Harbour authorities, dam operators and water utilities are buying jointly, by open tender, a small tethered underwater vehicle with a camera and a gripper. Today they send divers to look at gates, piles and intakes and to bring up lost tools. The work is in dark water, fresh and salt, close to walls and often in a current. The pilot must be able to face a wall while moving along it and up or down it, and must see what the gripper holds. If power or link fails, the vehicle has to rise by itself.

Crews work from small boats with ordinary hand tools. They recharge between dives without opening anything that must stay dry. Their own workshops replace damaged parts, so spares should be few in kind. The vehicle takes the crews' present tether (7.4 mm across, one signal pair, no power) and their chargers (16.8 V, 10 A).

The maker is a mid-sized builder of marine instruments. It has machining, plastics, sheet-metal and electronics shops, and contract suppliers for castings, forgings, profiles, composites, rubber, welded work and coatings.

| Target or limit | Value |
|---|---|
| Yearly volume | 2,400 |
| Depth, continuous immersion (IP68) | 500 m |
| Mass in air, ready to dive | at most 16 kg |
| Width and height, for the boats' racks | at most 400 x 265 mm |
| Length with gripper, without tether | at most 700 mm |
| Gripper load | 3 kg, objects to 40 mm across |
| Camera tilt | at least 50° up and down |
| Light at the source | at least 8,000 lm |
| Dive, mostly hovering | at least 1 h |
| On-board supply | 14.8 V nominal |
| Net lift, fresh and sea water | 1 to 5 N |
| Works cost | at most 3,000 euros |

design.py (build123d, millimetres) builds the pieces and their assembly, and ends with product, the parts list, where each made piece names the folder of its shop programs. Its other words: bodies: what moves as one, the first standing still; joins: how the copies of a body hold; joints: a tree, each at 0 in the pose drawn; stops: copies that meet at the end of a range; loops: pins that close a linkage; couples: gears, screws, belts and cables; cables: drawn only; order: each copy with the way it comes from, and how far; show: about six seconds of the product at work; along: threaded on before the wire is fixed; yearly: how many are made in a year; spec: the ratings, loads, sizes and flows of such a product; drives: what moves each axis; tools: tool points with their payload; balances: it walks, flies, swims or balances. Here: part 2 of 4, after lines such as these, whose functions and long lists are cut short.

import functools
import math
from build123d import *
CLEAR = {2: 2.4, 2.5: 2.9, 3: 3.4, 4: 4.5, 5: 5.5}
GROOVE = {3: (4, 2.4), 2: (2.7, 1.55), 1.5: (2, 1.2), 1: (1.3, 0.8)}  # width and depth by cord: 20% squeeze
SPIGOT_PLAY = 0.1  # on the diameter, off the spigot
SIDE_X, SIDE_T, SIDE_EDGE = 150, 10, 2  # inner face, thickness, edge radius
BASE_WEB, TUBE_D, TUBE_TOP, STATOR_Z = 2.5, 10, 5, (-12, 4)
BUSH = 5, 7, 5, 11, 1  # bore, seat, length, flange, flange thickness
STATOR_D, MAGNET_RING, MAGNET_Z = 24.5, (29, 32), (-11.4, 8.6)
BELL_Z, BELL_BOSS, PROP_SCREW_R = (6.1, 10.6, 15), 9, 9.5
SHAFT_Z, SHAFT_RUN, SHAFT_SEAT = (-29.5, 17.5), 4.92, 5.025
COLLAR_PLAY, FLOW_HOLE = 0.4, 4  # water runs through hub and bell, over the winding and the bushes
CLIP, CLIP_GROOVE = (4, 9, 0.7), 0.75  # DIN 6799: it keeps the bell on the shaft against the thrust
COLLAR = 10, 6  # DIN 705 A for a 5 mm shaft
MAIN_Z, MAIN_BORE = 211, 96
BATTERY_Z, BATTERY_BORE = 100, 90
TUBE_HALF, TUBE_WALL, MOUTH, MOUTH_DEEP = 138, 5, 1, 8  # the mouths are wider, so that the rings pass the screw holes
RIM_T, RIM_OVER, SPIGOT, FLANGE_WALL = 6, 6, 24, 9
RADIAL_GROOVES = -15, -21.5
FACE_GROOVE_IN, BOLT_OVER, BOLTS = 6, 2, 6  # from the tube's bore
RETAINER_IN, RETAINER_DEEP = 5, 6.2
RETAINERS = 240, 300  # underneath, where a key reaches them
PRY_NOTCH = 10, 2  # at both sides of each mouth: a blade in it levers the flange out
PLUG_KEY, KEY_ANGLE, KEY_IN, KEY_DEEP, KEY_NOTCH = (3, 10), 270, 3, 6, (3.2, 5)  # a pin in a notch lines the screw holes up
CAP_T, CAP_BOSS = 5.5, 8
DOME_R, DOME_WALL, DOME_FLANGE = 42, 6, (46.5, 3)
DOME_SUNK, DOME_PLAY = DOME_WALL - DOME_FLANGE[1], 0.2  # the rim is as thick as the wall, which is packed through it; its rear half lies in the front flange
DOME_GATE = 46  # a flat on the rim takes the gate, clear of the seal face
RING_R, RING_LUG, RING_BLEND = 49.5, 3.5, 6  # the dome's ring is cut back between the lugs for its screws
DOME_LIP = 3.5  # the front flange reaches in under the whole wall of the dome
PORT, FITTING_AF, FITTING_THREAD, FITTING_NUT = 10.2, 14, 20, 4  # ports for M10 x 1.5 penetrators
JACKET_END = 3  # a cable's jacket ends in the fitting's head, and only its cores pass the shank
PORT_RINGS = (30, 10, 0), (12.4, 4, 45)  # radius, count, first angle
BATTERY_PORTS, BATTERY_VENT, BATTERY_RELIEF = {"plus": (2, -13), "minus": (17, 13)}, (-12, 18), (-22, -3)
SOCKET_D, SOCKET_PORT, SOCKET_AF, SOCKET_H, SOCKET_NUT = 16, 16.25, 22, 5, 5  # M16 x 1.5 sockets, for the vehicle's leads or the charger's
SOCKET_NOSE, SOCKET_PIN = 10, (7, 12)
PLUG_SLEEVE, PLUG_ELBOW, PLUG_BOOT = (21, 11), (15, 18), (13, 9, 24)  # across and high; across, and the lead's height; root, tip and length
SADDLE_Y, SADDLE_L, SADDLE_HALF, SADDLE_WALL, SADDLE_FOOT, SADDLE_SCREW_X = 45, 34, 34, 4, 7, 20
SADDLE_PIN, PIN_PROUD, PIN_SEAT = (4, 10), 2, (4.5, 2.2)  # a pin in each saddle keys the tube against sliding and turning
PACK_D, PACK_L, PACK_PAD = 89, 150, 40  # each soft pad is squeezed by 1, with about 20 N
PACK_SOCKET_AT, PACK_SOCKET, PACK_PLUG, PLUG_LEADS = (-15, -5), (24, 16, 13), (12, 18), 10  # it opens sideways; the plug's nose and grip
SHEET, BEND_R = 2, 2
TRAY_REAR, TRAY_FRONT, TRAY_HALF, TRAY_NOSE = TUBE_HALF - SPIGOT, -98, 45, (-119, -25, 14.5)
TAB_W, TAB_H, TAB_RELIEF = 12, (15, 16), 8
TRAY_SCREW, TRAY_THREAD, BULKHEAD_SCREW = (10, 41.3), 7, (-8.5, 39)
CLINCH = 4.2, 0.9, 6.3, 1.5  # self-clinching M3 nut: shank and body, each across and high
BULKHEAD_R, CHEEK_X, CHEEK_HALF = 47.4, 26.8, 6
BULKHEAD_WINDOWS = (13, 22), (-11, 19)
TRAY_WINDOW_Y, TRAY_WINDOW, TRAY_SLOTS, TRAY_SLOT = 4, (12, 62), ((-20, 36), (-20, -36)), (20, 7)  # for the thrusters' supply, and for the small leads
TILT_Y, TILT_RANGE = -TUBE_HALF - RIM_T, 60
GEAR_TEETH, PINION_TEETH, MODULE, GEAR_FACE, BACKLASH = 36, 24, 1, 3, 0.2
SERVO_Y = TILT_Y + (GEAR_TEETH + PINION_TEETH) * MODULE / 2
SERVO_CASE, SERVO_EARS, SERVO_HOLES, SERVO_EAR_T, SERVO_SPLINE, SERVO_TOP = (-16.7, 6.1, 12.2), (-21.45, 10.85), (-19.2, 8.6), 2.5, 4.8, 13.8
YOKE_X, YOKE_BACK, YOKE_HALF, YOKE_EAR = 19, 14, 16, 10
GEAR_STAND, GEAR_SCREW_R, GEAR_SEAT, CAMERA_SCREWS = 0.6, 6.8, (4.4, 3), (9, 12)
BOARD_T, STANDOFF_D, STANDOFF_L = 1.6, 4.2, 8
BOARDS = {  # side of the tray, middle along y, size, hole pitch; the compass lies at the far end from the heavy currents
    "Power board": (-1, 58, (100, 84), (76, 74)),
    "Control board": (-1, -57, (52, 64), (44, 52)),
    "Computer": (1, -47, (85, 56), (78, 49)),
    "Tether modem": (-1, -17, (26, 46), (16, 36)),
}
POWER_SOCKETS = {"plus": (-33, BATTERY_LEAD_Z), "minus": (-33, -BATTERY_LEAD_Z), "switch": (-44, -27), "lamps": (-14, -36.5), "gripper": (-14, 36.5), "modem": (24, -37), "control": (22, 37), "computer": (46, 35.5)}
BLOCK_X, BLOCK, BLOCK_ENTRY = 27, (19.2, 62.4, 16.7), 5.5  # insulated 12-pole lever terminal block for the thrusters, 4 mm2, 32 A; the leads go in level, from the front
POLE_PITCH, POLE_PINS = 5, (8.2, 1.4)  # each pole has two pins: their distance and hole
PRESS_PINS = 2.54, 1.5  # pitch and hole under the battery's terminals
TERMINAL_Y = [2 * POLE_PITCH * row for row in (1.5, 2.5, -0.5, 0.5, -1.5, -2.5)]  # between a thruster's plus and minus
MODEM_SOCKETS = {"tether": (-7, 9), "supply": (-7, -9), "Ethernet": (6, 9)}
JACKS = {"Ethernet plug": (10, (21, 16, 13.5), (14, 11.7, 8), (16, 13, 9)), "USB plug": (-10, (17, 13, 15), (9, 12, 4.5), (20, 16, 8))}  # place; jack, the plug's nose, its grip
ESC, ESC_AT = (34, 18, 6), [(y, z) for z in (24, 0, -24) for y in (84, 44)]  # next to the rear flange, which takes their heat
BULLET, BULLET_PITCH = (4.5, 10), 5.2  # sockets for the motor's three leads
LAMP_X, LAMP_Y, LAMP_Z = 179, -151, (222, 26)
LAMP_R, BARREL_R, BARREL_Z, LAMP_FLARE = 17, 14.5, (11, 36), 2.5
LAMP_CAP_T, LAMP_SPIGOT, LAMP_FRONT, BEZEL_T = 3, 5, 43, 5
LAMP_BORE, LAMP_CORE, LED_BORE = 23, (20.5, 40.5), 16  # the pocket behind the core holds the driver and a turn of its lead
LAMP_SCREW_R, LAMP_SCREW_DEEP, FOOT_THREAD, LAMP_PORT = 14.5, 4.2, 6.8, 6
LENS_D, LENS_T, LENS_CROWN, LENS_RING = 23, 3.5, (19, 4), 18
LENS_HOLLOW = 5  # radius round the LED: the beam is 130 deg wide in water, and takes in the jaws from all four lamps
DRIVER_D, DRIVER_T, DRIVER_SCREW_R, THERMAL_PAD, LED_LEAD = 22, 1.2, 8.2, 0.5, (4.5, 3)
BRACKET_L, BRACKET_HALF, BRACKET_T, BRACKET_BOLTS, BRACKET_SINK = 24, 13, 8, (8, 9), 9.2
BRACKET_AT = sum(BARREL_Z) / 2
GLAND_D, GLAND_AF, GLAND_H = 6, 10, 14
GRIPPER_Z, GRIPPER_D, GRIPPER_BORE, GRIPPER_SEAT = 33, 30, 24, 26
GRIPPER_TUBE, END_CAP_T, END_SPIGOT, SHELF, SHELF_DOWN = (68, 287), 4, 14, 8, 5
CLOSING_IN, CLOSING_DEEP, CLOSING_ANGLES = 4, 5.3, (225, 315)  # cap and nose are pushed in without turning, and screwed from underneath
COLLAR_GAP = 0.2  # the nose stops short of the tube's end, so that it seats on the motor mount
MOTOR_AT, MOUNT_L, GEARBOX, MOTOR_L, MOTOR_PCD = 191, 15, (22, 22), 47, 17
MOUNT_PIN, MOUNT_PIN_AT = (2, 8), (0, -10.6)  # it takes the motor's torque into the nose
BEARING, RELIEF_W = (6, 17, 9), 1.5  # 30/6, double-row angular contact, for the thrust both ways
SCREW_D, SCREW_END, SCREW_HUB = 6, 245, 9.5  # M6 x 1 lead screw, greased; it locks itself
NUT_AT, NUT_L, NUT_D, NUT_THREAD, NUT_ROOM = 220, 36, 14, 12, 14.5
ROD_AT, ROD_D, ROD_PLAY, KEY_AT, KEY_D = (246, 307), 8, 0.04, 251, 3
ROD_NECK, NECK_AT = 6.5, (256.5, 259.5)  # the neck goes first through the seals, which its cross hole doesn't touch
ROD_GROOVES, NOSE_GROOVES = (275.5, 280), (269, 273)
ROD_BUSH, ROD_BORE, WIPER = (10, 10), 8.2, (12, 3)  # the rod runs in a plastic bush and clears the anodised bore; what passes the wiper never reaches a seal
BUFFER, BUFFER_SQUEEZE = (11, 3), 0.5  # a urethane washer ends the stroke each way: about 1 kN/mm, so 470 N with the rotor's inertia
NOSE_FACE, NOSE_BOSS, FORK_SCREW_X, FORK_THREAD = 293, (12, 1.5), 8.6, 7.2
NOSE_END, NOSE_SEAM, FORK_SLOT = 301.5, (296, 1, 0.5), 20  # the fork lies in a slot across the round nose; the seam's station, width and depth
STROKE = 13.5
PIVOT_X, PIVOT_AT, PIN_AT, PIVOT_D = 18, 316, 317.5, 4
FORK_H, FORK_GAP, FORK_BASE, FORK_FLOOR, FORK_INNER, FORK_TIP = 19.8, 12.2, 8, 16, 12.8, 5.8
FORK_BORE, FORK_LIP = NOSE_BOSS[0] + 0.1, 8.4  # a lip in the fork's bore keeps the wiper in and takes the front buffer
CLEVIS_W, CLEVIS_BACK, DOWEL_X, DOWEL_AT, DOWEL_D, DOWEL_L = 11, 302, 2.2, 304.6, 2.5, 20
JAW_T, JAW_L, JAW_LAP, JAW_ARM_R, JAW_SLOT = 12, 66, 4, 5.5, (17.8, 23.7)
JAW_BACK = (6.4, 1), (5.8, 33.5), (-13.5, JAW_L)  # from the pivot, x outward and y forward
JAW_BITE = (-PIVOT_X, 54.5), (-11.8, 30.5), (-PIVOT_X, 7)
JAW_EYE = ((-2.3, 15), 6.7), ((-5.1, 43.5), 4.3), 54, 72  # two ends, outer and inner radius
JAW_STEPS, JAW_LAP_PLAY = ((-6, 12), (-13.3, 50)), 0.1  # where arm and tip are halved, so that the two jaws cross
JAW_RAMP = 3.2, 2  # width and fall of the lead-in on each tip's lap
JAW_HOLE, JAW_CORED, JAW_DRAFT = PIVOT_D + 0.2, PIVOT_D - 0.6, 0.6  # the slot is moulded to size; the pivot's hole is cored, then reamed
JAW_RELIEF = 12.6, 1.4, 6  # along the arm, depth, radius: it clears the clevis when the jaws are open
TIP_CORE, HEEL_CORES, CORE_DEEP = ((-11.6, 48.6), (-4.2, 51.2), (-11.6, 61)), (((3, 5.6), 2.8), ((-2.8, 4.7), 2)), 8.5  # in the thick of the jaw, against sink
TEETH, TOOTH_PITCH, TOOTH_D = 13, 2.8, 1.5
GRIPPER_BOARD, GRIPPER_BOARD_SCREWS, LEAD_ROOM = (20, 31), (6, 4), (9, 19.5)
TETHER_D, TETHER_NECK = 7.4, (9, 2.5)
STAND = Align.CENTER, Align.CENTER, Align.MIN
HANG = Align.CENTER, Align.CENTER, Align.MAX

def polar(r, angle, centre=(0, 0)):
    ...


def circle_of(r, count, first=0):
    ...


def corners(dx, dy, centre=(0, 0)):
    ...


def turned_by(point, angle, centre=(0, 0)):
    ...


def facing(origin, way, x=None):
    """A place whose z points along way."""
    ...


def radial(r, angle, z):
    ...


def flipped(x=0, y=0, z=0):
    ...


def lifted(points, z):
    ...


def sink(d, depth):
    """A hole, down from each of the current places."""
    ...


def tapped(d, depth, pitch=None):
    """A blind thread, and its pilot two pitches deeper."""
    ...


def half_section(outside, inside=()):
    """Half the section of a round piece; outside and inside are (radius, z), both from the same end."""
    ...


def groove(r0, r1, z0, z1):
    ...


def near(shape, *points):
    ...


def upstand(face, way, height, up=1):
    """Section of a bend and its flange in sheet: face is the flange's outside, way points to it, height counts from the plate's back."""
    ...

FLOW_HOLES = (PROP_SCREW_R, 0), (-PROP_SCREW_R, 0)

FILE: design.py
def bell_profile():
    (low, face, top), (seat, rim), boss = BELL_Z, (d / 2 for d in MAGNET_RING), BELL_BOSS / 2
    return [(seat - 0.35, low), (seat - 0.03, low + 0.35), (seat - 0.03, MAGNET_Z[1]), (rim, MAGNET_Z[1]), (rim, face), (boss, face), (boss, top - 0.5), (boss - 0.5, top)]


def make_bell():
    with BuildPart() as bell:
        revolve(half_section(bell_profile()), Axis.Z)
        Hole(BUSH[0] / 2)
        with Locations((0, PROP_SCREW_R), (0, -PROP_SCREW_R)):
            Hole(3 / 2)
        with Locations(*FLOW_HOLES):
            Hole(FLOW_HOLE / 2)
    return bell.part


def shaft_profile():
    (low, top), run, seat = SHAFT_Z, SHAFT_RUN / 2, SHAFT_SEAT / 2
    return [(run - 0.4, low), (run, low + 0.4), (run, BELL_Z[0]), (seat, BELL_Z[0]), (seat, top - 0.4), (seat - 0.4, top)]


def make_shaft():
    with BuildPart() as shaft:
        revolve(half_section(shaft_profile()), Axis.Z)
        groove(CLIP[0] / 2, SHAFT_SEAT, BELL_Z[2], BELL_Z[2] + CLIP_GROOVE)
    return shaft.part


def make_clip():
    seat, outside, thickness = CLIP
    with BuildPart() as clip:
        with BuildSketch():
            Circle(outside / 2)
            Circle(seat / 2, mode=Mode.SUBTRACT)
            Rectangle(outside, 0.85 * seat, align=(Align.MAX, Align.CENTER), mode=Mode.SUBTRACT)
        extrude(amount=thickness)
    return clip.part


def make_stator():
    low, top = STATOR_Z
    with BuildPart() as stator:
        with BuildSketch(Plane.XY.offset(low)):
            Circle(STATOR_D / 2)
            Circle(TUBE_D / 2 + 0.15, mode=Mode.SUBTRACT)
            with PolarLocations(STATOR_D / 2, 9, 20):  # nine wound teeth
                Rectangle(9, 1.2, mode=Mode.SUBTRACT)
        extrude(amount=top - low)
    return stator.part


def make_magnet_ring():
    low, top = MAGNET_Z
    with BuildPart() as ring:
        with BuildSketch(Plane.XY.offset(low + 0.6)):
            Circle(MAGNET_RING[0] / 2)
            Circle(STATOR_D / 2 + 0.45, mode=Mode.SUBTRACT)
            with PolarLocations(MAGNET_RING[0] / 2, 12):  # twelve magnets
                Rectangle(6, 1.2, mode=Mode.SUBTRACT)
        extrude(amount=14)
        revolve(half_section([(MAGNET_RING[1] / 2, z) for z in MAGNET_Z], [(MAGNET_RING[0] / 2, z) for z in MAGNET_Z]), Axis.Z)
    return ring.part


def make_bush():
    bore, seat, length, flange, t = BUSH
    with BuildPart() as bush:
        revolve(half_section([(seat / 2 - 0.3, t - length), (seat / 2, t - length + 0.5), (seat / 2, 0), (flange / 2, 0), (flange / 2, t)], [(bore / 2, t - length), (bore / 2, t)]), Axis.Z)
    return bush.part


def make_collar():
    with BuildPart() as collar:
        Cylinder(COLLAR[0] / 2, COLLAR[1])
        Hole(BUSH[0] / 2)
        with Locations(radial(COLLAR[0] / 2, 0, 0)):
            sink(3, COLLAR[0] / 2)
    return collar.part


# ================================================================ housings
def tube_profile(bore):
    r, out = bore / 2, bore / 2 + TUBE_WALL
    mouth = [(r + MOUTH / 2 + 0.4, TUBE_HALF), (r + MOUTH / 2, TUBE_HALF - 0.8), (r + MOUTH / 2, TUBE_HALF - MOUTH_DEEP), (r, TUBE_HALF - MOUTH_DEEP - 1.4)]  # H7, 20 deg lead-in
    return [(out, -TUBE_HALF), (out, TUBE_HALF)], [(x, -z) for x, z in mouth] + mouth[::-1]


def tube_retainers(bore):
    return [radial(bore / 2 + TUBE_WALL, a, s * (TUBE_HALF - RETAINER_IN)) for s in (1, -1) for a in RETAINERS]


def pressure_tube(bore):
    with BuildPart() as tube:
        revolve(half_section(*tube_profile(bore)), Axis.Z)
        with Locations(*tube_retainers(bore)):
            sink(CLEAR[3], TUBE_WALL + 1)
        with Locations((0, 0, TUBE_HALF), (0, 0, -TUBE_HALF)):
            Box(2 * bore, PRY_NOTCH[0], 2 * PRY_NOTCH[1], mode=Mode.SUBTRACT)
            with PolarLocations(bore / 2, 1, KEY_ANGLE):
                Box(4 * TUBE_WALL, KEY_NOTCH[0], 2 * KEY_NOTCH[1], mode=Mode.SUBTRACT)
    return tube.part


def make_main_tube():
    return pressure_tube(MAIN_BORE)


PIN_SEATS = [radial(BATTERY_BORE / 2 + TUBE_WALL, 270, s * SADDLE_Y) for s in (1, -1)]


def make_battery_tube():
    with BuildPart() as tube:
        add(pressure_tube(BATTERY_BORE))
        with Locations(*PIN_SEATS):
            sink(*PIN_SEAT)
    return tube.part


def flange_profile(bore, lip=0):
    """z = 0 is the shoulder that meets the tube; a lip widens the seal face inward."""
    r, rim, inner = (bore - SPIGOT_PLAY) / 2, bore / 2 + RIM_OVER, bore / 2 - FLANGE_WALL
    land = r + MOUTH / 2
    return ([(r - 0.4, -SPIGOT), (r, 0.8 - SPIGOT), (r, -MOUTH_DEEP - 0.6), (land, 0.8 - MOUTH_DEEP), (land, 0), (rim, 0), (rim, RIM_T - 0.5), (rim - 0.5, RIM_T)],
            [(inner, -SPIGOT), *[(inner, -lip), (inner - lip, 0)] * bool(lip), (inner - lip, RIM_T - 0.5), (inner - lip + 0.5, RIM_T)])


def bolt_circle(bore):
    return circle_of(bore / 2 + BOLT_OVER, BOLTS, 90)


def flange_retainers(bore):
    return [radial((bore + MOUTH - SPIGOT_PLAY) / 2, a, -RETAINER_IN) for a in RETAINERS]


def flange_key(bore):
    return radial((bore + MOUTH - SPIGOT_PLAY) / 2, KEY_ANGLE, -KEY_IN)


TRAY_HOLES = [(-TRAY_SCREW[0], s * TRAY_SCREW[1]) for s in (1, -1)]


def dome_seat():
    """The recess in the front flange, from its mouth to the bore."""
    seat, floor, inner = DOME_FLANGE[0] + DOME_PLAY, RIM_T - DOME_SUNK, MAIN_BORE / 2 - FLANGE_WALL - DOME_LIP
    return [(seat + 0.3, RIM_T), (seat, RIM_T - 0.3), (seat, floor), (inner + 0.4, floor), (inner, floor - 0.4)]


def seal_flange(bore, lip=0, tray_holes=(), seat=()):
    r, face = bore / 2, seat[-2][1] if seat else RIM_T
    with BuildPart() as flange:
        revolve(half_section(*flange_profile(bore, lip)), Axis.Z)
        for z in RADIAL_GROOVES:
            groove(r - GROOVE[3][1], r, z, z + GROOVE[3][0])
        if seat:
            revolve(half_section(seat), Axis.Z, mode=Mode.SUBTRACT)
        groove(r - FACE_GROOVE_IN, r - FACE_GROOVE_IN + GROOVE[2][0], face - GROOVE[2][1], face)
        with Locations(*lifted(bolt_circle(bore), RIM_T)):
            sink(3, RIM_T)
        with Locations(*flange_retainers(bore)):
            tapped(3, RETAINER_DEEP)
        with Locations(flange_key(bore)):
            sink(PLUG_KEY[0], KEY_DEEP)
        if tray_holes:
            with Locations(*[flipped(*p, -SPIGOT) for p in tray_holes]):
                tapped(3, TRAY_THREAD)
    return flange.part


def make_main_flange():
    return seal_flange(MAIN_BORE, tray_holes=TRAY_HOLES)


def make_dome_flange():
    return seal_flange(MAIN_BORE, lip=DOME_LIP, seat=dome_seat())


def make_battery_flange():
    return seal_flange(BATTERY_BORE)


def cap_profile(bore):
    """z = 0 lies on the flange; the boss below it centres the cap and carries the pressure."""
    boss, rim = bore / 2 - FLANGE_WALL - SPIGOT_PLAY, bore / 2 + RIM_OVER
    return [(boss - 0.6, -CAP_BOSS), (boss, 0.6 - CAP_BOSS), (boss, 0), (rim, 0), (rim, CAP_T - 0.6), (rim - 0.6, CAP_T)]


MAIN_PORTS = {PORT: [p for ring in PORT_RINGS for p in circle_of(*ring)]}
BATTERY_HOLES = {PORT: [BATTERY_VENT, BATTERY_RELIEF], SOCKET_PORT: list(BATTERY_PORTS.values())}


def end_cap(bore, ports):
    with BuildPart() as cap:
        revolve(half_section(cap_profile(bore)), Axis.Z)
        with Locations(*bolt_circle(bore)):
            Hole(CLEAR[3] / 2)
        for d, points in ports.items():
            with Locations(*points):
                Hole(d / 2)
    return cap.part


def make_main_cap():
    return end_cap(MAIN_BORE, MAIN_PORTS)


def make_battery_rear_cap():
    return end_cap(BATTERY_BORE, BATTERY_HOLES)


def make_battery_front_cap():
    return end_cap(BATTERY_BORE, {})


def make_dome():
    inside = DOME_R - DOME_WALL
    with BuildPart() as dome:
        Sphere(DOME_R, arc_size1=0, align=STAND)
        revolve(half_section([(DOME_FLANGE[0], -DOME_SUNK), (DOME_FLANGE[0] - 0.1, DOME_FLANGE[1])]), Axis.Z)
        Sphere(inside, arc_size1=0, align=STAND, mode=Mode.SUBTRACT)
        Cone(inside + 0.1, inside, DOME_SUNK, align=HANG, mode=Mode.SUBTRACT)
        split(bisect_by=Plane((DOME_GATE, 0, -DOME_SUNK), z_dir=(100, 0, 1)), keep=Keep.BOTTOM)
    return dome.part


def dome_ring_bore():
    seat, lip = DOME_FLANGE[0] + DOME_PLAY, DOME_R + 0.3
    return [(seat + 0.4, 0), (seat, 0.4), (seat, DOME_FLANGE[1]), (lip, DOME_FLANGE[1]), (lip, CAP_T)]


def dome_ring_outline():
    with BuildSketch() as sketch:
        Circle(RING_R)
        with PolarLocations(MAIN_BORE / 2 + BOLT_OVER, BOLTS, 90):
            Circle(RING_LUG)
        fillet([v for v in sketch.vertices() if abs(math.hypot(v.X, v.Y) - RING_R) < 0.01 and abs(v.Y) > RING_LUG], RING_BLEND)
    return sketch.sketch


def make_dome_ring():
    with BuildPart() as ring:
        extrude(dome_ring_outline(), CAP_T, dir=(0, 0, 1))
        revolve(half_section(dome_ring_bore()), Axis.Z, mode=Mode.SUBTRACT)
        with Locations(*bolt_circle(MAIN_BORE)):
            Hole(CLEAR[3] / 2)
    return ring.part


def fitting(thread, length, af, height, cord, bores=(), knob=0):
    """A bulkhead fitting: a hexagon with a face groove for its O-ring, and a threaded shank. The bores are for a cable's jacket and its cores."""
    with BuildPart() as body:
        with BuildSketch():
            RegularPolygon(af / 2, 6, major_radius=False)
        extrude(amount=height)
        revolve(half_section([(af * 0.6, 0), (af * 0.6, height - af * 0.1), (af * 0.48, height)]), Axis.Z, mode=Mode.INTERSECT)
        Cylinder(af / 2 + 0.5 * (thread > 6), 1.8, align=STAND)
        groove(thread / 2, thread / 2 + GROOVE[cord][0], 0, GROOVE[cord][1])
        Cylinder(thread / 2, length, align=HANG)
        if knob:
            with BuildSketch(Plane.XY.offset(height)):
                Circle(knob / 2)
                with PolarLocations(knob / 2 + 0.6, 10):
                    Circle(1.2, mode=Mode.SUBTRACT)
            extrude(amount=knob * 0.3)
        if bores:
            with Locations((0, 0, height)):
                sink(bores[0], height - JACKET_END)
                sink(bores[1], height + length)
    return body.part


def make_penetrator():
    return fitting(10, FITTING_THREAD, FITTING_AF, 8.5, 1.5, (7, 5.8))


def make_tether_penetrator():
    height, bore = 13.5, TETHER_D + 0.3
    with BuildPart() as body:
        add(fitting(10, FITTING_THREAD, FITTING_AF, height, 1.5, (bore, 4)))
        with Locations((0, 0, height)):
            add(make_sleeve(TETHER_NECK[0], bore, TETHER_NECK[1]))
    return body.part


def make_switch():
    return fitting(10, FITTING_THREAD, FITTING_AF, 11, 1.5, knob=15.5)


def make_vent():
    return fitting(10, FITTING_THREAD, FITTING_AF, 6, 1.5, knob=11)


def make_relief_valve():
    with BuildPart() as valve:
        add(fitting(10, FITTING_THREAD, FITTING_AF, 12, 1.5))
        with Locations(*[radial(FITTING_AF / 2, 30 + 120 * k, 8) for k in range(3)]):
            sink(3, 3)  # outlets
        with Locations(flipped(z=-FITTING_THREAD)):
            sink(5, FITTING_THREAD - 2)  # inlet, up to the poppet
    return valve.part


def make_depth_sensor():
    with BuildPart() as sensor:
        add(fitting(10, FITTING_THREAD, FITTING_AF, 8.5, 1.5))
        with Locations((0, 0, 8.5)):
            sink(3.5, 2)
    return sensor.part


def make_gland():
    return fitting(GLAND_D, 7, GLAND_AF, GLAND_H, 1, (4.2, 3.2))


def make_blank():
    return fitting(GLAND_D, 7, GLAND_AF, 7, 1)


def make_battery_socket():
    with BuildPart() as socket:
        add(fitting(SOCKET_D, FITTING_THREAD, SOCKET_AF, SOCKET_H, 1.5))
        Cylinder(SOCKET_D / 2, SOCKET_H + SOCKET_NOSE, align=STAND)
        with Locations((0, 0, SOCKET_H + SOCKET_NOSE)):
            sink(SOCKET_PIN[0], SOCKET_PIN[1] + 1)  # the live contact lies sunk in it
    return socket.part


def make_lead_plug():
    """z = 0 is the mouth of its locking sleeve, and the lead leaves along y."""
    (sleeve, high), (elbow, lead), (root, tip, length) = PLUG_SLEEVE, PLUG_ELBOW, PLUG_BOOT
    with BuildPart() as plug:
        Cylinder(elbow / 2, lead + elbow / 2, align=STAND)
        fillet(plug.edges().sort_by(Axis.Z)[-1], 2)
        with Locations(facing((0, 0, lead), (0, 1, 0))):
            Cone(root / 2, tip / 2, length, align=STAND)
        with BuildSketch():
            Circle(sleeve / 2)
            with PolarLocations(sleeve / 2 + 0.6, 12):
                Circle(1.2, mode=Mode.SUBTRACT)
        extrude(amount=high)
        with Locations((0, 0, SOCKET_NOSE)):
            sink(SOCKET_D, SOCKET_NOSE)
            Cylinder(SOCKET_PIN[0] / 2, SOCKET_PIN[1], align=HANG)
    return plug.part


PACK_MOUTH = facing((*PACK_SOCKET_AT, (PACK_L + PACK_SOCKET[2]) / 2), (0, 1, 0), (1, 0, 0))
PACK_NOSE, PACK_GRIP = (PACK_PLUG[0], PACK_SOCKET[0] - 4, PACK_SOCKET[2] - 4), (PACK_PLUG[1], PACK_SOCKET[0], PACK_SOCKET[2] - 1)


def make_pack():
    width, deep, high = PACK_SOCKET
    with BuildPart() as pack:
        Cylinder(PACK_D / 2, PACK_L)
        fillet(pack.edges().filter_by(GeomType.CIRCLE), 3)
        with Locations(PACK_MOUTH):
            Box(width, high, deep, align=HANG)
            Box(*PACK_NOSE[1:], PACK_NOSE[0], align=HANG, mode=Mode.SUBTRACT)
    return pack.part


def make_plug(nose, grip):
    """Each part is long, wide and high; z = 0 is the socket's mouth."""
    with BuildPart() as body:
        Box(*grip[1:], grip[0], align=STAND)
        fillet(body.edges().filter_by(Axis.Z), 1.5)
        Box(*nose[1:], nose[0], align=HANG)
    return body.part


def make_pack_pad():
    with BuildPart() as pad:
        Cylinder(PACK_D / 2, PACK_PAD, align=STAND)
        Hole(BATTERY_BORE / 2 - FLANGE_WALL)
    return pad.part


# ================================================================ tray and camera
def board_holes(name):
    return corners(*BOARDS[name][3])


STANDOFFS = [(side, x + y, z) for name, (side, y, *_) in BOARDS.items() for x, z in board_holes(name)]


def tray_outline(rear=0.0, front=0.0):
    """The flat of the tray, x along the housing, with so much added to its tabs."""
    out, (tip, low, high), root = BEND_R + SHEET, TRAY_NOSE, TRAY_HALF - TAB_W
    back, fore = TRAY_REAR - out, TRAY_FRONT + out
    with BuildSketch() as sketch:
        Polygon((back + rear, TRAY_HALF), (fore - front, TRAY_HALF), (fore - front, root), (fore + 2, root), (fore + 2, high), (tip, high),
                (tip, SERVO_CASE[1] + 0.25), (SERVO_Y + 6.5, SERVO_CASE[1] + 0.25), (SERVO_Y + 6.5, SERVO_CASE[0] - 0.25), (tip, SERVO_CASE[0] - 0.25),
                (tip, low), (fore + 2, low), (fore + 2, -root), (fore - front, -root), (fore - front, -TRAY_HALF), (back + rear, -TRAY_HALF),
                (back + rear, -root), (back - TAB_RELIEF, -root), (back - TAB_RELIEF, root), (back + rear, root), align=None)
        with Locations(*[(x, z) for side, x, z in STANDOFFS]):
            Circle(STANDOFF_D / 2, mode=Mode.SUBTRACT)
        with Locations(*[(SERVO_Y, z) for z in SERVO_HOLES]):
            Circle(CLEAR[2] / 2, mode=Mode.SUBTRACT)
        with Locations((TRAY_WINDOW_Y, 0)):
            RectangleRounded(*TRAY_WINDOW, 3, mode=Mode.SUBTRACT)
        with Locations(*TRAY_SLOTS):
            SlotOverall(*TRAY_SLOT, mode=Mode.SUBTRACT)
    return sketch.sketch


def make_tray():
    with BuildPart() as tray:
        extrude(tray_outline(), SHEET, dir=(0, 0, 1))
        for y in (TRAY_HALF - TAB_W / 2, TAB_W / 2 - TRAY_HALF):
            extrude(Pos(Y=y) * upstand(TRAY_REAR, 1, TAB_H[0]), TAB_W / 2, both=True)
            extrude(Pos(Y=y) * upstand(TRAY_FRONT, -1, TAB_H[1], up=-1), TAB_W / 2, both=True)
        for s in (1, -1):
            with Locations(facing((TRAY_REAR, s * TRAY_SCREW[1], TRAY_SCREW[0]), (1, 0, 0))):
                sink(CLEAR[3], SHEET)
            with Locations(facing((TRAY_FRONT, s * BULKHEAD_SCREW[1], BULKHEAD_SCREW[0]), (-1, 0, 0))):
                sink(CLINCH[0], SHEET)
    return tray.part


CHEEK_L = TRAY_FRONT - TILT_Y


def bulkhead_outline():
    root = CHEEK_X - BEND_R - SHEET
    with BuildSketch() as sketch:
        Circle(BULKHEAD_R)
        with Locations((root - 2 + BULKHEAD_R / 2, 0), (2 - root - BULKHEAD_R / 2, 0)):
            Rectangle(BULKHEAD_R, 2 * (CHEEK_HALF + 3), mode=Mode.SUBTRACT)
        Rectangle(2 * root, 2 * CHEEK_HALF)
        with Locations((SHEET / 2, sum(TRAY_NOSE[1:]) / 2)):
            Rectangle(SHEET + 0.6, TRAY_NOSE[2] - TRAY_NOSE[1] + 0.6, mode=Mode.SUBTRACT)
        with Locations(*BULKHEAD_WINDOWS):
            Circle(6, mode=Mode.SUBTRACT)
        with Locations(*[(BULKHEAD_SCREW[0], s * BULKHEAD_SCREW[1]) for s in (1, -1)]):
            Circle(CLEAR[3] / 2, mode=Mode.SUBTRACT)
    return sketch.sketch


def ears(face, axis, half):
    """Two flanges at x = face and -face, with round ends about a cross axis at that height."""
    for s in (1, -1):
        extrude(upstand(s * face, s, axis), half, both=True)
        with Locations(facing((s * face, 0, axis), (s, 0, 0))):
            Cylinder(half, SHEET, align=HANG)


def make_bulkhead():
    with BuildPart() as bulkhead:
        extrude(bulkhead_outline(), SHEET, dir=(0, 0, 1))
        ears(CHEEK_X, CHEEK_L, CHEEK_HALF)
        with Locations(facing((0, 0, CHEEK_L), (1, 0, 0))):
            Hole(PIVOT_D / 2 + 0.05)
    return bulkhead.part


def camera_yoke_outline():
    root = YOKE_X - BEND_R - SHEET
    with BuildSketch() as sketch:
        RectangleRounded(2 * (root - 2), 2 * YOKE_HALF, 2)
        Rectangle(2 * root, 2 * YOKE_EAR)
        Circle(5, mode=Mode.SUBTRACT)
        with Locations(*corners(2 * CAMERA_SCREWS[0], 2 * CAMERA_SCREWS[1])):
            Circle(CLEAR[2] / 2, mode=Mode.SUBTRACT)
    return sketch.sketch


def gear_screws(rise=0):
    return [facing((YOKE_X + rise, s * GEAR_SCREW_R, YOKE_BACK), (1, 0, 0)) for s in (1, -1)]


def make_camera_yoke():
    with BuildPart() as yoke:
        extrude(camera_yoke_outline(), SHEET, dir=(0, 0, 1))
        ears(YOKE_X, YOKE_BACK, YOKE_EAR)
        with Locations(facing((0, 0, YOKE_BACK), (1, 0, 0))):
            Hole(3 / 2)
        with Locations(*gear_screws()):
            sink(2, SHEET)
    return yoke.part


def spur_gear(teeth, phase=0):
    """Involute teeth of 20 deg."""
    pitch = teeth * MODULE / 2
    base, tip, root = pitch * math.cos(math.radians(20)), pitch + MODULE, pitch - 1.25 * MODULE
    involute = lambda r: math.degrees(math.tan(math.acos(min(base / r, 1))) - math.acos(min(base / r, 1)))
    half = lambda r: 90 / teeth - math.degrees(BACKLASH / 4 / pitch) + involute(pitch) - involute(r)
    edges = []
    for k in range(teeth):
        a = phase + k * 360 / teeth
        for s in (1, -1):
            edges.append(Edge.make_three_point_arc(*[polar(r, a + s * half(r)) for r in (base, pitch, tip)]))
            edges.append(Edge.make_line(polar(root, a + s * half(base)), polar(base, a + s * half(base))))
        edges.append(Edge.make_line(polar(tip, a - half(tip)), polar(tip, a + half(tip))))
        edges.append(Edge.make_line(polar(root, a + half(base)), polar(root, a + 360 / teeth - half(base))))
    return Face(Wire(edges))


GEAR_HUB = 3.8, CHEEK_X - SHEET - YOKE_X - 0.2


def make_tilt_gear():
    with BuildPart() as gear:
        extrude(Pos(Z=GEAR_STAND) * spur_gear(GEAR_TEETH, 180 / GEAR_TEETH), GEAR_FACE, dir=(0, 0, 1))
        Cylinder(GEAR_SCREW_R + 3, GEAR_STAND, align=STAND)
        Cylinder(*GEAR_HUB, align=STAND)
        with Locations((0, GEAR_SCREW_R, GEAR_SEAT[1]), (0, -GEAR_SCREW_R, GEAR_SEAT[1])):
            Cylinder(GEAR_SEAT[0] / 2, GEAR_FACE, align=STAND, mode=Mode.SUBTRACT)
            Hole(CLEAR[2] / 2)
        Hole(PIVOT_D / 2 + 0.03)
    return gear.part


PINION_RISE = YOKE_X + GEAR_STAND - SHEET - SERVO_TOP


def make_tilt_pinion():
    """z = 0 lies on the end of the servo's 21-tooth spline, which bites into the socket."""
    top = PINION_RISE + GEAR_FACE
    with BuildPart() as pinion:
        extrude(Pos(Z=PINION_RISE) * spur_gear(PINION_TEETH), GEAR_FACE, dir=(0, 0, 1))
        revolve(half_section([(4, -2.5), (4.2, PINION_RISE)]), Axis.Z)
        sink(SERVO_SPLINE - 0.06, 2.5)
        with Locations((0, 0, 2)):
            Cone(2.2, 2.35, top - 2, align=STAND, mode=Mode.SUBTRACT)
            sink(CLEAR[2], 2)
    return pinion.part


def make_servo_case():
    low, high, width = SERVO_CASE
    with BuildPart() as case:
        with Locations(((low + high) / 2, 0, -15.9)):
            Box(high - low, width, 22.7, align=STAND)
        fillet(case.edges().filter_by(Axis.Z), 0.6)
        with BuildSketch():
            with Locations((sum(SERVO_EARS) / 2, 0)):
                RectangleRounded(SERVO_EARS[1] - SERVO_EARS[0], width, 1)
            with Locations(*[(x, 0) for x in SERVO_HOLES]):
                Circle(1.1, mode=Mode.SUBTRACT)
        extrude(amount=SERVO_EAR_T)
        with BuildSketch(Plane.XY.offset(6.8)):
            Circle(5.8)
            with Locations((-6.6, 0)):
                Circle(2.8)
        extrude(amount=4)
        with Locations((0, 0, SERVO_TOP - 3)):
            sink(SERVO_SPLINE + 0.2, 2)
    return case.part


def make_servo_output():
    with BuildPart() as output:
        with Locations((0, 0, SERVO_TOP)):
            Cylinder(SERVO_SPLINE / 2, 5, align=HANG)
            sink(2, 4.6)
    return output.part


def make_camera():
    posts = corners(2 * CAMERA_SCREWS[0], 2 * CAMERA_SCREWS[1])
    with BuildPart() as camera:
        with Locations(*posts):
            Cylinder(2.2, 3, align=STAND)
        with Locations((0, 0, 3)):
            Box(32, 32, 2.5, align=STAND)  # sensor and encoder board
            Box(25, 26, 21, align=STAND)  # zoom and focus drives
            Cylinder(11, 40, align=STAND)
        with Locations((0, 0, 43)):
            Cone(6, 9.5, 1.5, align=HANG, mode=Mode.SUBTRACT)
        with Locations(*[flipped(*p) for p in posts]):
            sink(2, 5)
    return camera.part


def bare_board(name):
    with BuildPart() as board:
        with BuildSketch():
            RectangleRounded(*BOARDS[name][2], 3)
            with Locations(*board_holes(name)):
                Circle(1.6, mode=Mode.SUBTRACT)
        extrude(amount=BOARD_T)
    return board.part

def make_power_board():
    pitch, pin = PRESS_PINS
    with BuildPart() as board:
        add(bare_board("Power board"))
        with Locations(POWER_SOCKETS["plus"], POWER_SOCKETS["minus"]), GridLocations(pitch, pitch, 4, 4):
            Hole(pin / 2)
        with Locations((BLOCK_X, 0)), GridLocations(POLE_PINS[0], POLE_PITCH, 2, 2 * len(TERMINAL_Y)):
            Hole(POLE_PINS[1] / 2)
    return board.part


def make_control_board():
    return bare_board("Control board")


def module(name, parts):
    with BuildPart() as unit:
        add(bare_board(name))
        for x, y, *size in parts:
            with Locations((x, y, BOARD_T)):
                Box(*size, align=STAND)
    return unit.part


def jack_mouth(name):
    """The computer's jacks open aft, over the tray's window."""
    y, (_, _, high), *_ = JACKS[name]
    return facing((BOARDS["Computer"][2][0] / 2, y, BOARD_T + high / 2), (1, 0, 0), (0, 1, 0))


def make_computer():
    with BuildPart() as computer:
        add(module("Computer", [(-10, 0, 20, 20, 9), (-10, 24, 51, 5, 8.5), (8, -24, 9, 7, 3)]))
        for name, (y, jack, nose, grip) in JACKS.items():
            with Locations(jack_mouth(name)):
                Box(*jack[1:], jack[0], align=HANG)
                Box(*nose[1:], nose[0], align=HANG, mode=Mode.SUBTRACT)
    return computer.part


def make_tether_modem():
    return module("Tether modem", [(4, -5, 12, 14, 5), *[(*point, 6, 9, 8) for point in MODEM_SOCKETS.values()]])


BULLETS = [facing((ESC[0] / 2, k * BULLET_PITCH, ESC[2] + BULLET[0] / 2 - 0.5), (1, 0, 0)) for k in (-1, 0, 1)]


def make_speed_controller():
    with BuildPart() as unit:
        Box(*ESC, align=STAND)
        fillet(unit.edges().filter_by(Axis.X).group_by(Axis.Z)[-1], 2)
        with Locations(*BULLETS):
            Cylinder(BULLET[0] / 2, BULLET[1], align=HANG)
    return unit.part


def make_leak_probe():
    with BuildPart() as probe:
        Box(14, 6, 3, align=STAND)
    return probe.part


# ================================================================ lamp
LAMP_SCREWS = circle_of(LAMP_SCREW_R, 4, 45)
LAMP_PORTS = (0, LAMP_PORT), (0, -LAMP_PORT)
DRIVER_SCREWS = (0, DRIVER_SCREW_R), (0, -DRIVER_SCREW_R)
LAMP_CAP_GROOVE = LAMP_CAP_T + 1.6


def lamp_profile():
    (a, b), r, led = BARREL_Z, LAMP_BORE / 2, LED_BORE / 2
    return ([(LAMP_R, LAMP_CAP_T), (LAMP_R, a - LAMP_FLARE), (BARREL_R, a), (BARREL_R, b), (LAMP_R, b + LAMP_FLARE), (LAMP_R, LAMP_FRONT)],
            [(r + 0.35, LAMP_CAP_T), (r, LAMP_CAP_T + 1), (r, LAMP_CORE[0])], [(led, LAMP_CORE[1]), (led, LAMP_FRONT)])


LAMP_FOOT = radial(BARREL_R, 180, BRACKET_AT)  # one screw draws the barrel into its bracket's saddle


def make_lamp_body():
    outside, rear, front = lamp_profile()
    with BuildPart() as body:
        revolve(half_section(outside, [*rear, (0, LAMP_CORE[0]), (0, LAMP_CORE[1]), *front]), Axis.Z)
        groove(LENS_RING / 2, LENS_RING / 2 + GROOVE[1.5][0], LAMP_FRONT - GROOVE[1.5][1], LAMP_FRONT)
        with Locations(*lifted(LAMP_SCREWS, LAMP_FRONT), *[flipped(*p, LAMP_CAP_T) for p in LAMP_SCREWS], *[flipped(*p, LAMP_CORE[0]) for p in DRIVER_SCREWS]):
            tapped(2, LAMP_SCREW_DEEP)
        with Locations((LED_LEAD[0], 0, LAMP_CORE[1])):
            sink(LED_LEAD[1], LAMP_CORE[1] - LAMP_CORE[0])
        with Locations(LAMP_FOOT):
            tapped(4, FOOT_THREAD)
    return body.part


def lamp_cap_profile():
    r, end = (LAMP_BORE - SPIGOT_PLAY) / 2, LAMP_CAP_T + LAMP_SPIGOT
    return [(LAMP_R - 0.5, 0), (LAMP_R, 0.5), (LAMP_R, LAMP_CAP_T), (r, LAMP_CAP_T), (r, end - 0.4), (r - 0.4, end)]


def make_lamp_cap():
    with BuildPart() as cap:
        revolve(half_section(lamp_cap_profile()), Axis.Z)
        groove(LAMP_BORE / 2 - GROOVE[1.5][1], LAMP_BORE / 2, LAMP_CAP_GROOVE, LAMP_CAP_GROOVE + GROOVE[1.5][0])
        with Locations(*LAMP_SCREWS):
            Hole(CLEAR[2] / 2)
        with Locations(*LAMP_PORTS):
            Hole(GLAND_D / 2)
    return cap.part


BEZEL_FLOOR, BEZEL_NOTCH = 3, 4.2


def bezel_profile():
    seat, lip = LENS_D / 2 + 0.1, LENS_CROWN[0] / 2 + 0.3
    return [(LAMP_R, 0), (LAMP_R, BEZEL_T - 2), (LAMP_R - 2, BEZEL_T)], [(seat, 0), (seat, LENS_T), (lip, LENS_T), (lip, BEZEL_T)]


def bezel_notches():
    with BuildSketch() as sketch:
        with PolarLocations(LAMP_SCREW_R + 4, 4, 45):
            SlotCenterToCenter(8, BEZEL_NOTCH)
    return sketch.sketch


def make_bezel():
    with BuildPart() as bezel:
        revolve(half_section(*bezel_profile()), Axis.Z)
        with Locations(*LAMP_SCREWS):
            Hole(CLEAR[2] / 2)
        extrude(Pos(Z=BEZEL_FLOOR) * bezel_notches(), BEZEL_T, dir=(0, 0, 1), mode=Mode.SUBTRACT)
    return bezel.part


def make_lens():
    d, rise = LENS_CROWN
    with BuildPart() as lens:
        with BuildSketch(Plane.XZ):
            with BuildLine():
                Polyline((0, LENS_T + rise), (0, 0), (LENS_D / 2, 0), (LENS_D / 2, LENS_T), (d / 2, LENS_T))
                TangentArc((0, LENS_T + rise), (d / 2, LENS_T), tangent=(1, 0))
            make_face()
        revolve(axis=Axis.Z)
        Sphere(LENS_HOLLOW, mode=Mode.SUBTRACT)
    return lens.part


def make_led():
    with BuildPart() as led:
        Cylinder(LED_BORE / 2 - 0.2, BOARD_T, align=STAND)
        with Locations((LED_LEAD[0] + 3, 0)):
            Box(6 + LED_LEAD[1], LED_LEAD[1], 2 * BOARD_T, mode=Mode.SUBTRACT)
        with Locations((0, 0, BOARD_T)):
            Box(5, 5, 1, align=STAND)
    return led.part


def lamp_disc(thickness):
    with BuildPart() as disc:
        Cylinder(DRIVER_D / 2, thickness, align=STAND)
        with Locations(*DRIVER_SCREWS):
            Hole(1.1)
        with Locations((LED_LEAD[0], 0)):
            Hole(LED_LEAD[1] / 2)
    return disc.part


def make_lamp_driver():
    return lamp_disc(DRIVER_T)


def make_thermal_pad():
    return lamp_disc(THERMAL_PAD)


def bracket_section():
    with BuildSketch() as sketch:
        Rectangle(BRACKET_T, 2 * BRACKET_HALF, align=(Align.MIN, Align.CENTER))
        fillet(sketch.vertices(), 1)
        with Locations((LAMP_X - SIDE_X - SIDE_T, 0)):
            Circle(BARREL_R, mode=Mode.SUBTRACT)
    return sketch.sketch


def make_lamp_bracket():
    with BuildPart() as bracket:
        extrude(bracket_section(), BRACKET_L / 2, both=True)
        with Locations(*[facing((0, BRACKET_BOLTS[1], s * BRACKET_BOLTS[0]), (-1, 0, 0)) for s in (1, -1)]):
            sink(4, BRACKET_T)
        with Locations(facing((0, 0, 0), (-1, 0, 0))):
            sink(CLEAR[4], BRACKET_T)
            Cone(0, BRACKET_SINK / 2, BRACKET_SINK / 2, align=HANG, mode=Mode.SUBTRACT)
    return bracket.part


# ================================================================ gripper
BEARING_AT = MOTOR_AT + MOUNT_L
SET_SCREW_AT = MOTOR_AT + 8
SEAT_R, LAND_R = (GRIPPER_SEAT - SPIGOT_PLAY) / 2, (GRIPPER_SEAT + MOUTH - SPIGOT_PLAY) / 2
MOTOR_SCREWS = (MOTOR_PCD / 2, 0), (-MOTOR_PCD / 2, 0)


CLOSING_AT = GRIPPER_TUBE[1] - CLOSING_IN, GRIPPER_TUBE[0] + CLOSING_IN


def closing_holes(r, *stations):
    return [radial(r, angle, z) for z in stations for angle in CLOSING_ANGLES]


def gripper_tube_profile():
    """z is the station, as on the other round pieces of the gripper."""
    (a, b), r, seat, wide = GRIPPER_TUBE, GRIPPER_BORE / 2, GRIPPER_SEAT / 2, (GRIPPER_SEAT + MOUTH) / 2
    mouth = lambda z, s: [(wide + 0.3, z), (wide, z + s * 0.6), (wide, z + s * MOUTH_DEEP), (seat, z + s * (MOUTH_DEEP + 1.4))]
    rear = a + END_SPIGOT + 2
    return [(GRIPPER_D / 2, a), (GRIPPER_D / 2, b)], [*mouth(a, 1), (seat, rear), (r, rear), (r, MOTOR_AT), (seat, MOTOR_AT), *mouth(b, -1)[::-1]]


def make_gripper_tube():
    with BuildPart() as tube:
        revolve(half_section(*gripper_tube_profile()), Axis.Z)
        with Locations(*closing_holes(GRIPPER_D / 2, *CLOSING_AT)):
            sink(CLEAR[3], 3)
    return tube.part


ROOM_END, WIPER_AT = NUT_AT + NUT_L + BUFFER[1] + STROKE - BUFFER_SQUEEZE, NOSE_FACE + NOSE_BOSS[1]
BUSH_AT = WIPER_AT - ROD_BUSH[1]


def gripper_nose_profile():
    end, out = GRIPPER_TUBE[1] + COLLAR_GAP, GRIPPER_D / 2
    start, seat, room, rod, bush = GRIPPER_TUBE[1] - MOUTH_DEEP, BEARING[1] / 2, NUT_ROOM / 2, ROD_BORE / 2, ROD_BUSH[0] / 2
    return ([(SEAT_R - 0.5, BEARING_AT), (SEAT_R, BEARING_AT + 1), (SEAT_R, start - 0.6), (LAND_R, start + 0.8), (LAND_R, end), (out, end), (out, NOSE_END - 1), (out - 1, NOSE_END)],
            [(seat + 0.3, BEARING_AT), (seat, BEARING_AT + 0.3), (seat, BEARING_AT + BEARING[2]), (room, BEARING_AT + BEARING[2]), (room, ROOM_END), (rod, ROOM_END),
             (rod, BUSH_AT), (bush, BUSH_AT), (bush, WIPER_AT - 0.5), (bush + 0.3, WIPER_AT), (bush + 0.3, NOSE_END)])


def key_slot():
    with BuildSketch() as sketch:
        with Locations((0, KEY_AT + STROKE / 2)):
            SlotOverall(STROKE + KEY_D + 1, KEY_D + 0.2, rotation=90)
    return sketch.sketch


def make_gripper_nose():
    width, depth = GROOVE[1.5]
    with BuildPart() as nose:
        revolve(half_section(*gripper_nose_profile()), Axis.Z)
        for z in NOSE_GROOVES:
            groove(GRIPPER_SEAT / 2 - depth, GRIPPER_SEAT / 2, z, z + width)
        for z in ROD_GROOVES:
            groove(ROD_D / 2, ROD_D / 2 + depth, z, z + width)
        groove(GRIPPER_D / 2 - NOSE_SEAM[2], GRIPPER_D / 2, NOSE_SEAM[0], NOSE_SEAM[0] + NOSE_SEAM[1])
        with BuildPart(mode=Mode.SUBTRACT), Locations((0, 0, NOSE_FACE)):
            Box(2 * GRIPPER_D, FORK_SLOT, NOSE_END - NOSE_FACE, align=STAND)
            Cylinder(NOSE_BOSS[0] / 2, NOSE_BOSS[1], align=STAND, mode=Mode.SUBTRACT)
        extrude(Plane.XZ * key_slot(), GRIPPER_D / 2, dir=(0, 1, 0), mode=Mode.SUBTRACT)
        with Locations((FORK_SCREW_X, 0, NOSE_FACE), (-FORK_SCREW_X, 0, NOSE_FACE)):
            tapped(2.5, FORK_THREAD)
        with Locations(*closing_holes(LAND_R, CLOSING_AT[0])):
            tapped(3, CLOSING_DEEP)
        with Locations(flipped(*MOUNT_PIN_AT, BEARING_AT)):
            sink(MOUNT_PIN[0], MOUNT_PIN[1] / 2)
    return nose.part


END_GROOVE = GRIPPER_TUBE[0] + END_SPIGOT - 3.2
BOARD_SCREWS = [(s * GRIPPER_BOARD_SCREWS[0], GRIPPER_TUBE[0] + END_SPIGOT + GRIPPER_BOARD_SCREWS[1]) for s in (1, -1)]


def gripper_cap_profile():
    a, out, shelf = GRIPPER_TUBE[0], GRIPPER_D / 2, GRIPPER_BORE / 2 - 0.5
    return [(out - 0.8, a - END_CAP_T), (out, a - END_CAP_T + 0.8), (out, a), (LAND_R, a), (LAND_R, a + MOUTH_DEEP - 0.8), (SEAT_R, a + MOUTH_DEEP + 0.6),
            (SEAT_R, a + END_SPIGOT), (shelf, a + END_SPIGOT), (shelf, a + END_SPIGOT + SHELF)]


def make_gripper_cap():
    a = GRIPPER_TUBE[0]
    with BuildPart() as cap:
        revolve(half_section(gripper_cap_profile()), Axis.Z)
        groove(GRIPPER_SEAT / 2 - GROOVE[1.5][1], GRIPPER_SEAT / 2, END_GROOVE, END_GROOVE + GROOVE[1.5][0])
        with Locations(flipped(z=a - END_CAP_T)):
            sink(GLAND_D, END_CAP_T + END_SPIGOT)
        with Locations((0, 0, a + END_SPIGOT + SHELF)):
            sink(*LEAD_ROOM)
        with Locations((0, -SHELF_DOWN, a + END_SPIGOT)):  # the shelf for the driver board
            Box(GRIPPER_D, GRIPPER_D, SHELF, align=(Align.CENTER, Align.MIN, Align.MIN), mode=Mode.SUBTRACT)
        with Locations(*[facing((x, -SHELF_DOWN, z), (0, 1, 0)) for x, z in BOARD_SCREWS]):
            sink(2, SHELF)
        with Locations(*closing_holes(LAND_R, CLOSING_AT[1])):
            tapped(3, CLOSING_DEEP)
    return cap.part


def make_gripper_board():
    """The origin lies between the two screws, y forward."""
    with BuildPart() as board:
        with BuildSketch():
            with Locations((0, GRIPPER_BOARD[1] / 2 - 3)):
                RectangleRounded(*GRIPPER_BOARD, 1)
            with Locations(*[(x, 0) for x, z in BOARD_SCREWS]):
                Circle(1.1, mode=Mode.SUBTRACT)
        extrude(amount=BOARD_T)
    return board.part


MOUNT_FLOOR, MOUNT_WELL, KEY_HOLE = 3, 4.8, 4


def motor_mount_profile():
    hub, top = SCREW_HUB / 2 + 0.5, BEARING_AT
    return ([(SEAT_R - 0.4, MOTOR_AT), (SEAT_R, MOTOR_AT + 0.4), (SEAT_R, top)],
            [(6.05, MOTOR_AT), (6.05, MOTOR_AT + 2.3), (hub, MOTOR_AT + 2.3), (hub, top - 0.5), (hub + 0.5, top)])


def make_motor_mount():
    with BuildPart() as mount:
        revolve(half_section(*motor_mount_profile()), Axis.Z)
        with Locations(*lifted(MOTOR_SCREWS, BEARING_AT)):
            sink(CLEAR[2.5], MOUNT_L)
            sink(MOUNT_WELL, MOUNT_L - MOUNT_FLOOR)
        with Locations(radial(SEAT_R, 90, SET_SCREW_AT)):
            sink(KEY_HOLE, SEAT_R)  # the key reaches the set screw here
        with Locations((*MOUNT_PIN_AT, BEARING_AT)):
            sink(MOUNT_PIN[0] + 0.1, MOUNT_PIN[1] / 2 + 0.5)
    return mount.part


def make_gear_motor():
    d, length = GEARBOX
    with BuildPart() as motor:
        revolve(half_section([(3.5, -length - MOTOR_L - 2), (3.5, -length - MOTOR_L), (d / 2 - 0.1, -length - MOTOR_L), (d / 2 - 0.1, -length - 0.5), (d / 2 - 0.5, -length - 0.5),
                              (d / 2 - 0.5, -length), (d / 2, -length), (d / 2, 0), (6, 0), (6, 2)]), Axis.Z)
        with Locations((7, 0, -length - MOTOR_L), (-7, 0, -length - MOTOR_L)):
            Box(0.5, 2, 4, align=HANG)  # terminals
        with Locations(*MOTOR_SCREWS):
            sink(2.5, 4)
        with Locations((0, 0, 2)):
            sink(4.1, 6)
    return motor.part


def make_gear_motor_shaft():
    with BuildPart() as shaft:
        with Locations((0, 0, 12)):
            Cylinder(2, 16, align=HANG)
            with Locations((0, 2.5)):
                Box(4, 2, 8, align=HANG, mode=Mode.SUBTRACT)  # the flat
    return shaft.part


HUB_AT, HUB_BORE = MOTOR_AT + 3, (4.03, 9.5)


def lead_screw_profile():
    hub, r = SCREW_HUB / 2, SCREW_D / 2
    return [(hub - 0.4, HUB_AT), (hub, HUB_AT + 0.4), (hub, BEARING_AT), (r, BEARING_AT), (r, SCREW_END - 0.7), (r - 0.7, SCREW_END)]


SCREW_RELIEF, SCREW_NECK = BEARING_AT + BEARING[2] - RELIEF_W, 4.6


def make_lead_screw():
    with BuildPart() as screw:
        revolve(half_section(lead_screw_profile()), Axis.Z)
        groove(SCREW_NECK / 2, SCREW_D / 2, SCREW_RELIEF, SCREW_RELIEF + RELIEF_W)
        with Locations(flipped(z=HUB_AT)):
            sink(*HUB_BORE)
        with Locations(radial(SCREW_HUB / 2, 90, SET_SCREW_AT)):
            sink(3, SCREW_HUB / 2)
    return screw.part


def drive_nut_profile():
    r, end = NUT_D / 2, NUT_AT + NUT_L
    return ([(r - 0.4, NUT_AT), (r, NUT_AT + 0.4), (r, end - 0.4), (r - 0.4, end)],
            [(SCREW_D / 2, NUT_AT), (SCREW_D / 2, NUT_AT + NUT_THREAD), (ROD_NECK / 2, NUT_AT + NUT_THREAD), (ROD_NECK / 2, end)])


def make_drive_nut():
    with BuildPart() as nut:
        revolve(half_section(*drive_nut_profile()), Axis.Z)
        with Locations(radial(0, 90, KEY_AT)):
            Hole(KEY_D / 2)
    return nut.part


def rod_profile():
    (a, b), r, neck = ROD_AT, (ROD_D - ROD_PLAY) / 2, (ROD_NECK - ROD_PLAY) / 2
    return [(neck - 0.4, a), (neck, a + 0.4), (neck, NECK_AT[0]), (r, NECK_AT[1]), (r, b - 0.6), (r - 0.3, b)]


def make_rod():
    with BuildPart() as rod:
        revolve(half_section(rod_profile()), Axis.Z)
        with Locations(radial(0, 90, KEY_AT)):
            Hole(KEY_D / 2)
        with Locations(*[facing((s * DOWEL_X, 0, DOWEL_AT), (0, 1, 0)) for s in (1, -1)]):
            Hole(DOWEL_D / 2)
    return rod.part


def make_wiper():
    (outside, high), rod = WIPER, ROD_D / 2
    with BuildPart() as wiper:
        revolve(half_section([(outside / 2 + 0.1, 0), (outside / 2 + 0.1, high)], [(rod + 0.3, 0), (rod + 0.3, high / 2), (rod - 0.1, high)]), Axis.Z)
    return wiper.part


FORK_PIVOTS = [(s * PIVOT_X, PIVOT_AT - NOSE_FACE) for s in (1, -1)]
LIP_AT = NOSE_BOSS[1] + WIPER[1] + 0.2, CLEVIS_BACK - BUFFER[1] + BUFFER_SQUEEZE - NOSE_FACE  # from the fork's back


def fork_outline():
    """y forward from the nose's face."""
    y, out = PIVOT_AT - NOSE_FACE, FORK_INNER + 2 * FORK_TIP
    with BuildSketch() as sketch:
        with BuildLine():
            Polyline((FORK_INNER, y), (FORK_INNER, FORK_BASE), (0, FORK_BASE), (0, 0), (GRIPPER_D / 2, 0))
            RadiusArc((GRIPPER_D / 2, 0), (out, y), -45)
            ThreePointArc((out, y), (out - FORK_TIP, y + FORK_TIP), (FORK_INNER, y))
        make_face()
        fillet(near(sketch, (FORK_INNER, FORK_BASE)), 2.1)
        mirror(about=Plane.YZ)
    return sketch.sketch


def pivot_holes(points):
    """For a shoulder screw: its shoulder's size in the upper cheek, M3 in the lower."""
    with Locations(*lifted(points, FORK_H / 2)):
        sink(PIVOT_D, FORK_H / 2)
        sink(3, FORK_H)


def make_fork():
    with BuildPart() as fork:
        extrude(fork_outline(), FORK_H / 2, both=True)
        with Locations((0, FORK_FLOOR)):
            Box(2 * GRIPPER_D, GRIPPER_D, FORK_GAP, align=(Align.CENTER, Align.MIN, Align.CENTER), mode=Mode.SUBTRACT)
        pivot_holes(FORK_PIVOTS)
        with Locations(facing((0, 0, 0), (0, -1, 0), (1, 0, 0))):
            sink(FORK_BORE, LIP_AT[0])
            sink(FORK_LIP, FORK_BASE)
            with Locations((FORK_SCREW_X, 0), (-FORK_SCREW_X, 0)):
                sink(CLEAR[2.5], FORK_BASE)
        with Locations(facing((0, FORK_BASE, 0), (0, 1, 0))):
            sink(FORK_BORE, FORK_BASE - LIP_AT[1])
    return fork.part


def clevis_outline():
    """The origin is the jaw pin, y forward."""
    with BuildSketch() as sketch:
        Rectangle(CLEVIS_W, PIN_AT - CLEVIS_BACK, align=(Align.CENTER, Align.MAX))
        Circle(CLEVIS_W / 2)
    return sketch.sketch


def make_clevis():
    with BuildPart() as clevis:
        extrude(clevis_outline(), FORK_H / 2, both=True)
        with Locations((0, ROD_AT[1] - PIN_AT)):
            Box(2 * CLEVIS_W, GRIPPER_D, FORK_GAP, align=(Align.CENTER, Align.MIN, Align.CENTER), mode=Mode.SUBTRACT)
        pivot_holes([(0, 0)])
        with Locations(facing((0, CLEVIS_BACK - PIN_AT, 0), (0, -1, 0))):
            sink(ROD_D, ROD_AT[1] - CLEVIS_BACK)
        with Locations(*[(s * DOWEL_X, DOWEL_AT - PIN_AT) for s in (1, -1)]):
            Hole(DOWEL_D / 2)
    return clevis.part


ARM_ANGLE = math.degrees(math.atan2(PIN_AT - PIVOT_AT, -PIVOT_X))
JAW_SWING = math.degrees(math.atan2(PIN_AT + STROKE - PIVOT_AT, PIVOT_X)) - 180 + ARM_ANGLE


def jaw_eye():
    """The long cut-out: two round ends, joined by arcs that touch both."""
    (a, ra), (b, rb), outer, inner = JAW_EYE
    a, b = Vector(a), Vector(b)
    span, along = (b - a).length, (b - a).normalized()
    ends = []
    for r, da, db in ((outer, outer - ra, outer - rb), (inner, inner + ra, inner + rb)):
        x = (da ** 2 - db ** 2 + span ** 2) / (2 * span)
        centre = a + along * x + Vector(-along.Y, along.X) * math.sqrt(da ** 2 - x ** 2)
        ends.append([centre + (p - centre).normalized() * r for p in (a, b)])
    (a_out, b_out), (a_in, b_in) = ends
    with BuildSketch() as sketch:
        with BuildLine():
            RadiusArc(a_out, b_out, -outer)
            ThreePointArc(b_out, b + along * rb, b_in)
            RadiusArc(b_in, a_in, inner)
            ThreePointArc(a_in, a - along * ra, a_out)
        make_face()
    return sketch.sketch


def jaw_teeth():
    """Middles of the notches along the bite."""
    bite = Edge.make_three_point_arc(*JAW_BITE)
    points = [bite.position_at(0.5 + (k - TEETH // 2) * TOOTH_PITCH / bite.length) for k in range(TEETH)]
    return [(p.X - 0.2, p.Y) for p in points]


def jaw_section():
    end, tip = polar(JAW_SLOT[1], ARM_ANGLE), (-PIVOT_X - JAW_LAP, JAW_L)
    heel, front, back = polar(JAW_ARM_R, ARM_ANGLE + 90), polar(JAW_ARM_R, ARM_ANGLE - 90, end), polar(JAW_ARM_R, ARM_ANGLE + 90, end)
    with BuildSketch() as sketch:
        with BuildLine():
            TangentArc(heel, JAW_BACK[0], tangent=polar(-1, ARM_ANGLE))
            ThreePointArc(*JAW_BACK)
            Polyline(JAW_BACK[2], tip, JAW_BITE[0])
            ThreePointArc(*JAW_BITE)
            Line(JAW_BITE[2], front)
            ThreePointArc(front, polar(JAW_ARM_R, ARM_ANGLE, end), back)
            Line(back, heel)
        make_face()
        fillet(near(sketch, JAW_BITE[2]), 2.2)
        add(jaw_eye(), mode=Mode.SUBTRACT)
        with Locations(*jaw_teeth()):
            Circle(TOOTH_D / 2, mode=Mode.SUBTRACT)
        along, depth, r = JAW_RELIEF
        with Locations(turned_by((along, JAW_ARM_R - depth + r), ARM_ANGLE)):
            Circle(r, mode=Mode.SUBTRACT)
        Circle(JAW_CORED / 2, mode=Mode.SUBTRACT)
        SlotCenterPoint(polar(sum(JAW_SLOT) / 2, ARM_ANGLE), end, JAW_HOLE, mode=Mode.SUBTRACT)
    return sketch.sketch


def jaw_steps():
    (arm_x, arm_y), (tip_x, tip_y) = JAW_STEPS
    with BuildSketch() as sketch:
        with Locations((arm_x, arm_y)):
            RectangleRounded(26, 20, 3.5, align=Align.MAX)
        with Locations((tip_x, tip_y)):
            RectangleRounded(13, 21, 3.5, align=(Align.MAX, Align.MIN))
    return sketch.sketch


def jaw_cores():
    with BuildPart() as pins:
        with BuildSketch(Plane.XY.offset(-JAW_T / 2)) as plan:
            Polygon(*TIP_CORE, align=None)
            fillet(plan.vertices(), 0.8)
            for point, d in HEEL_CORES:
                with Locations(point):
                    Circle(d / 2)
        extrude(amount=CORE_DEEP, taper=1.5)
    return pins.part


def jaw_ramp():
    """A vee along the beak, so that the tips ride over each other when a load has pushed one aside."""
    (width, fall), root, tip = JAW_RAMP, Vector(JAW_BITE[0]), Vector(-PIVOT_X - JAW_LAP, JAW_L)
    with BuildPart() as vee:
        with BuildSketch(Plane((root + tip) / 2 - (0, 0, JAW_LAP_PLAY), x_dir=tip - root, z_dir=(0, 0, 1))):
            Rectangle((tip - root).length + 2 * width, 2 * width)
        extrude(amount=-fall, taper=math.degrees(math.atan2(width - 0.3, fall)))
    return vee.part
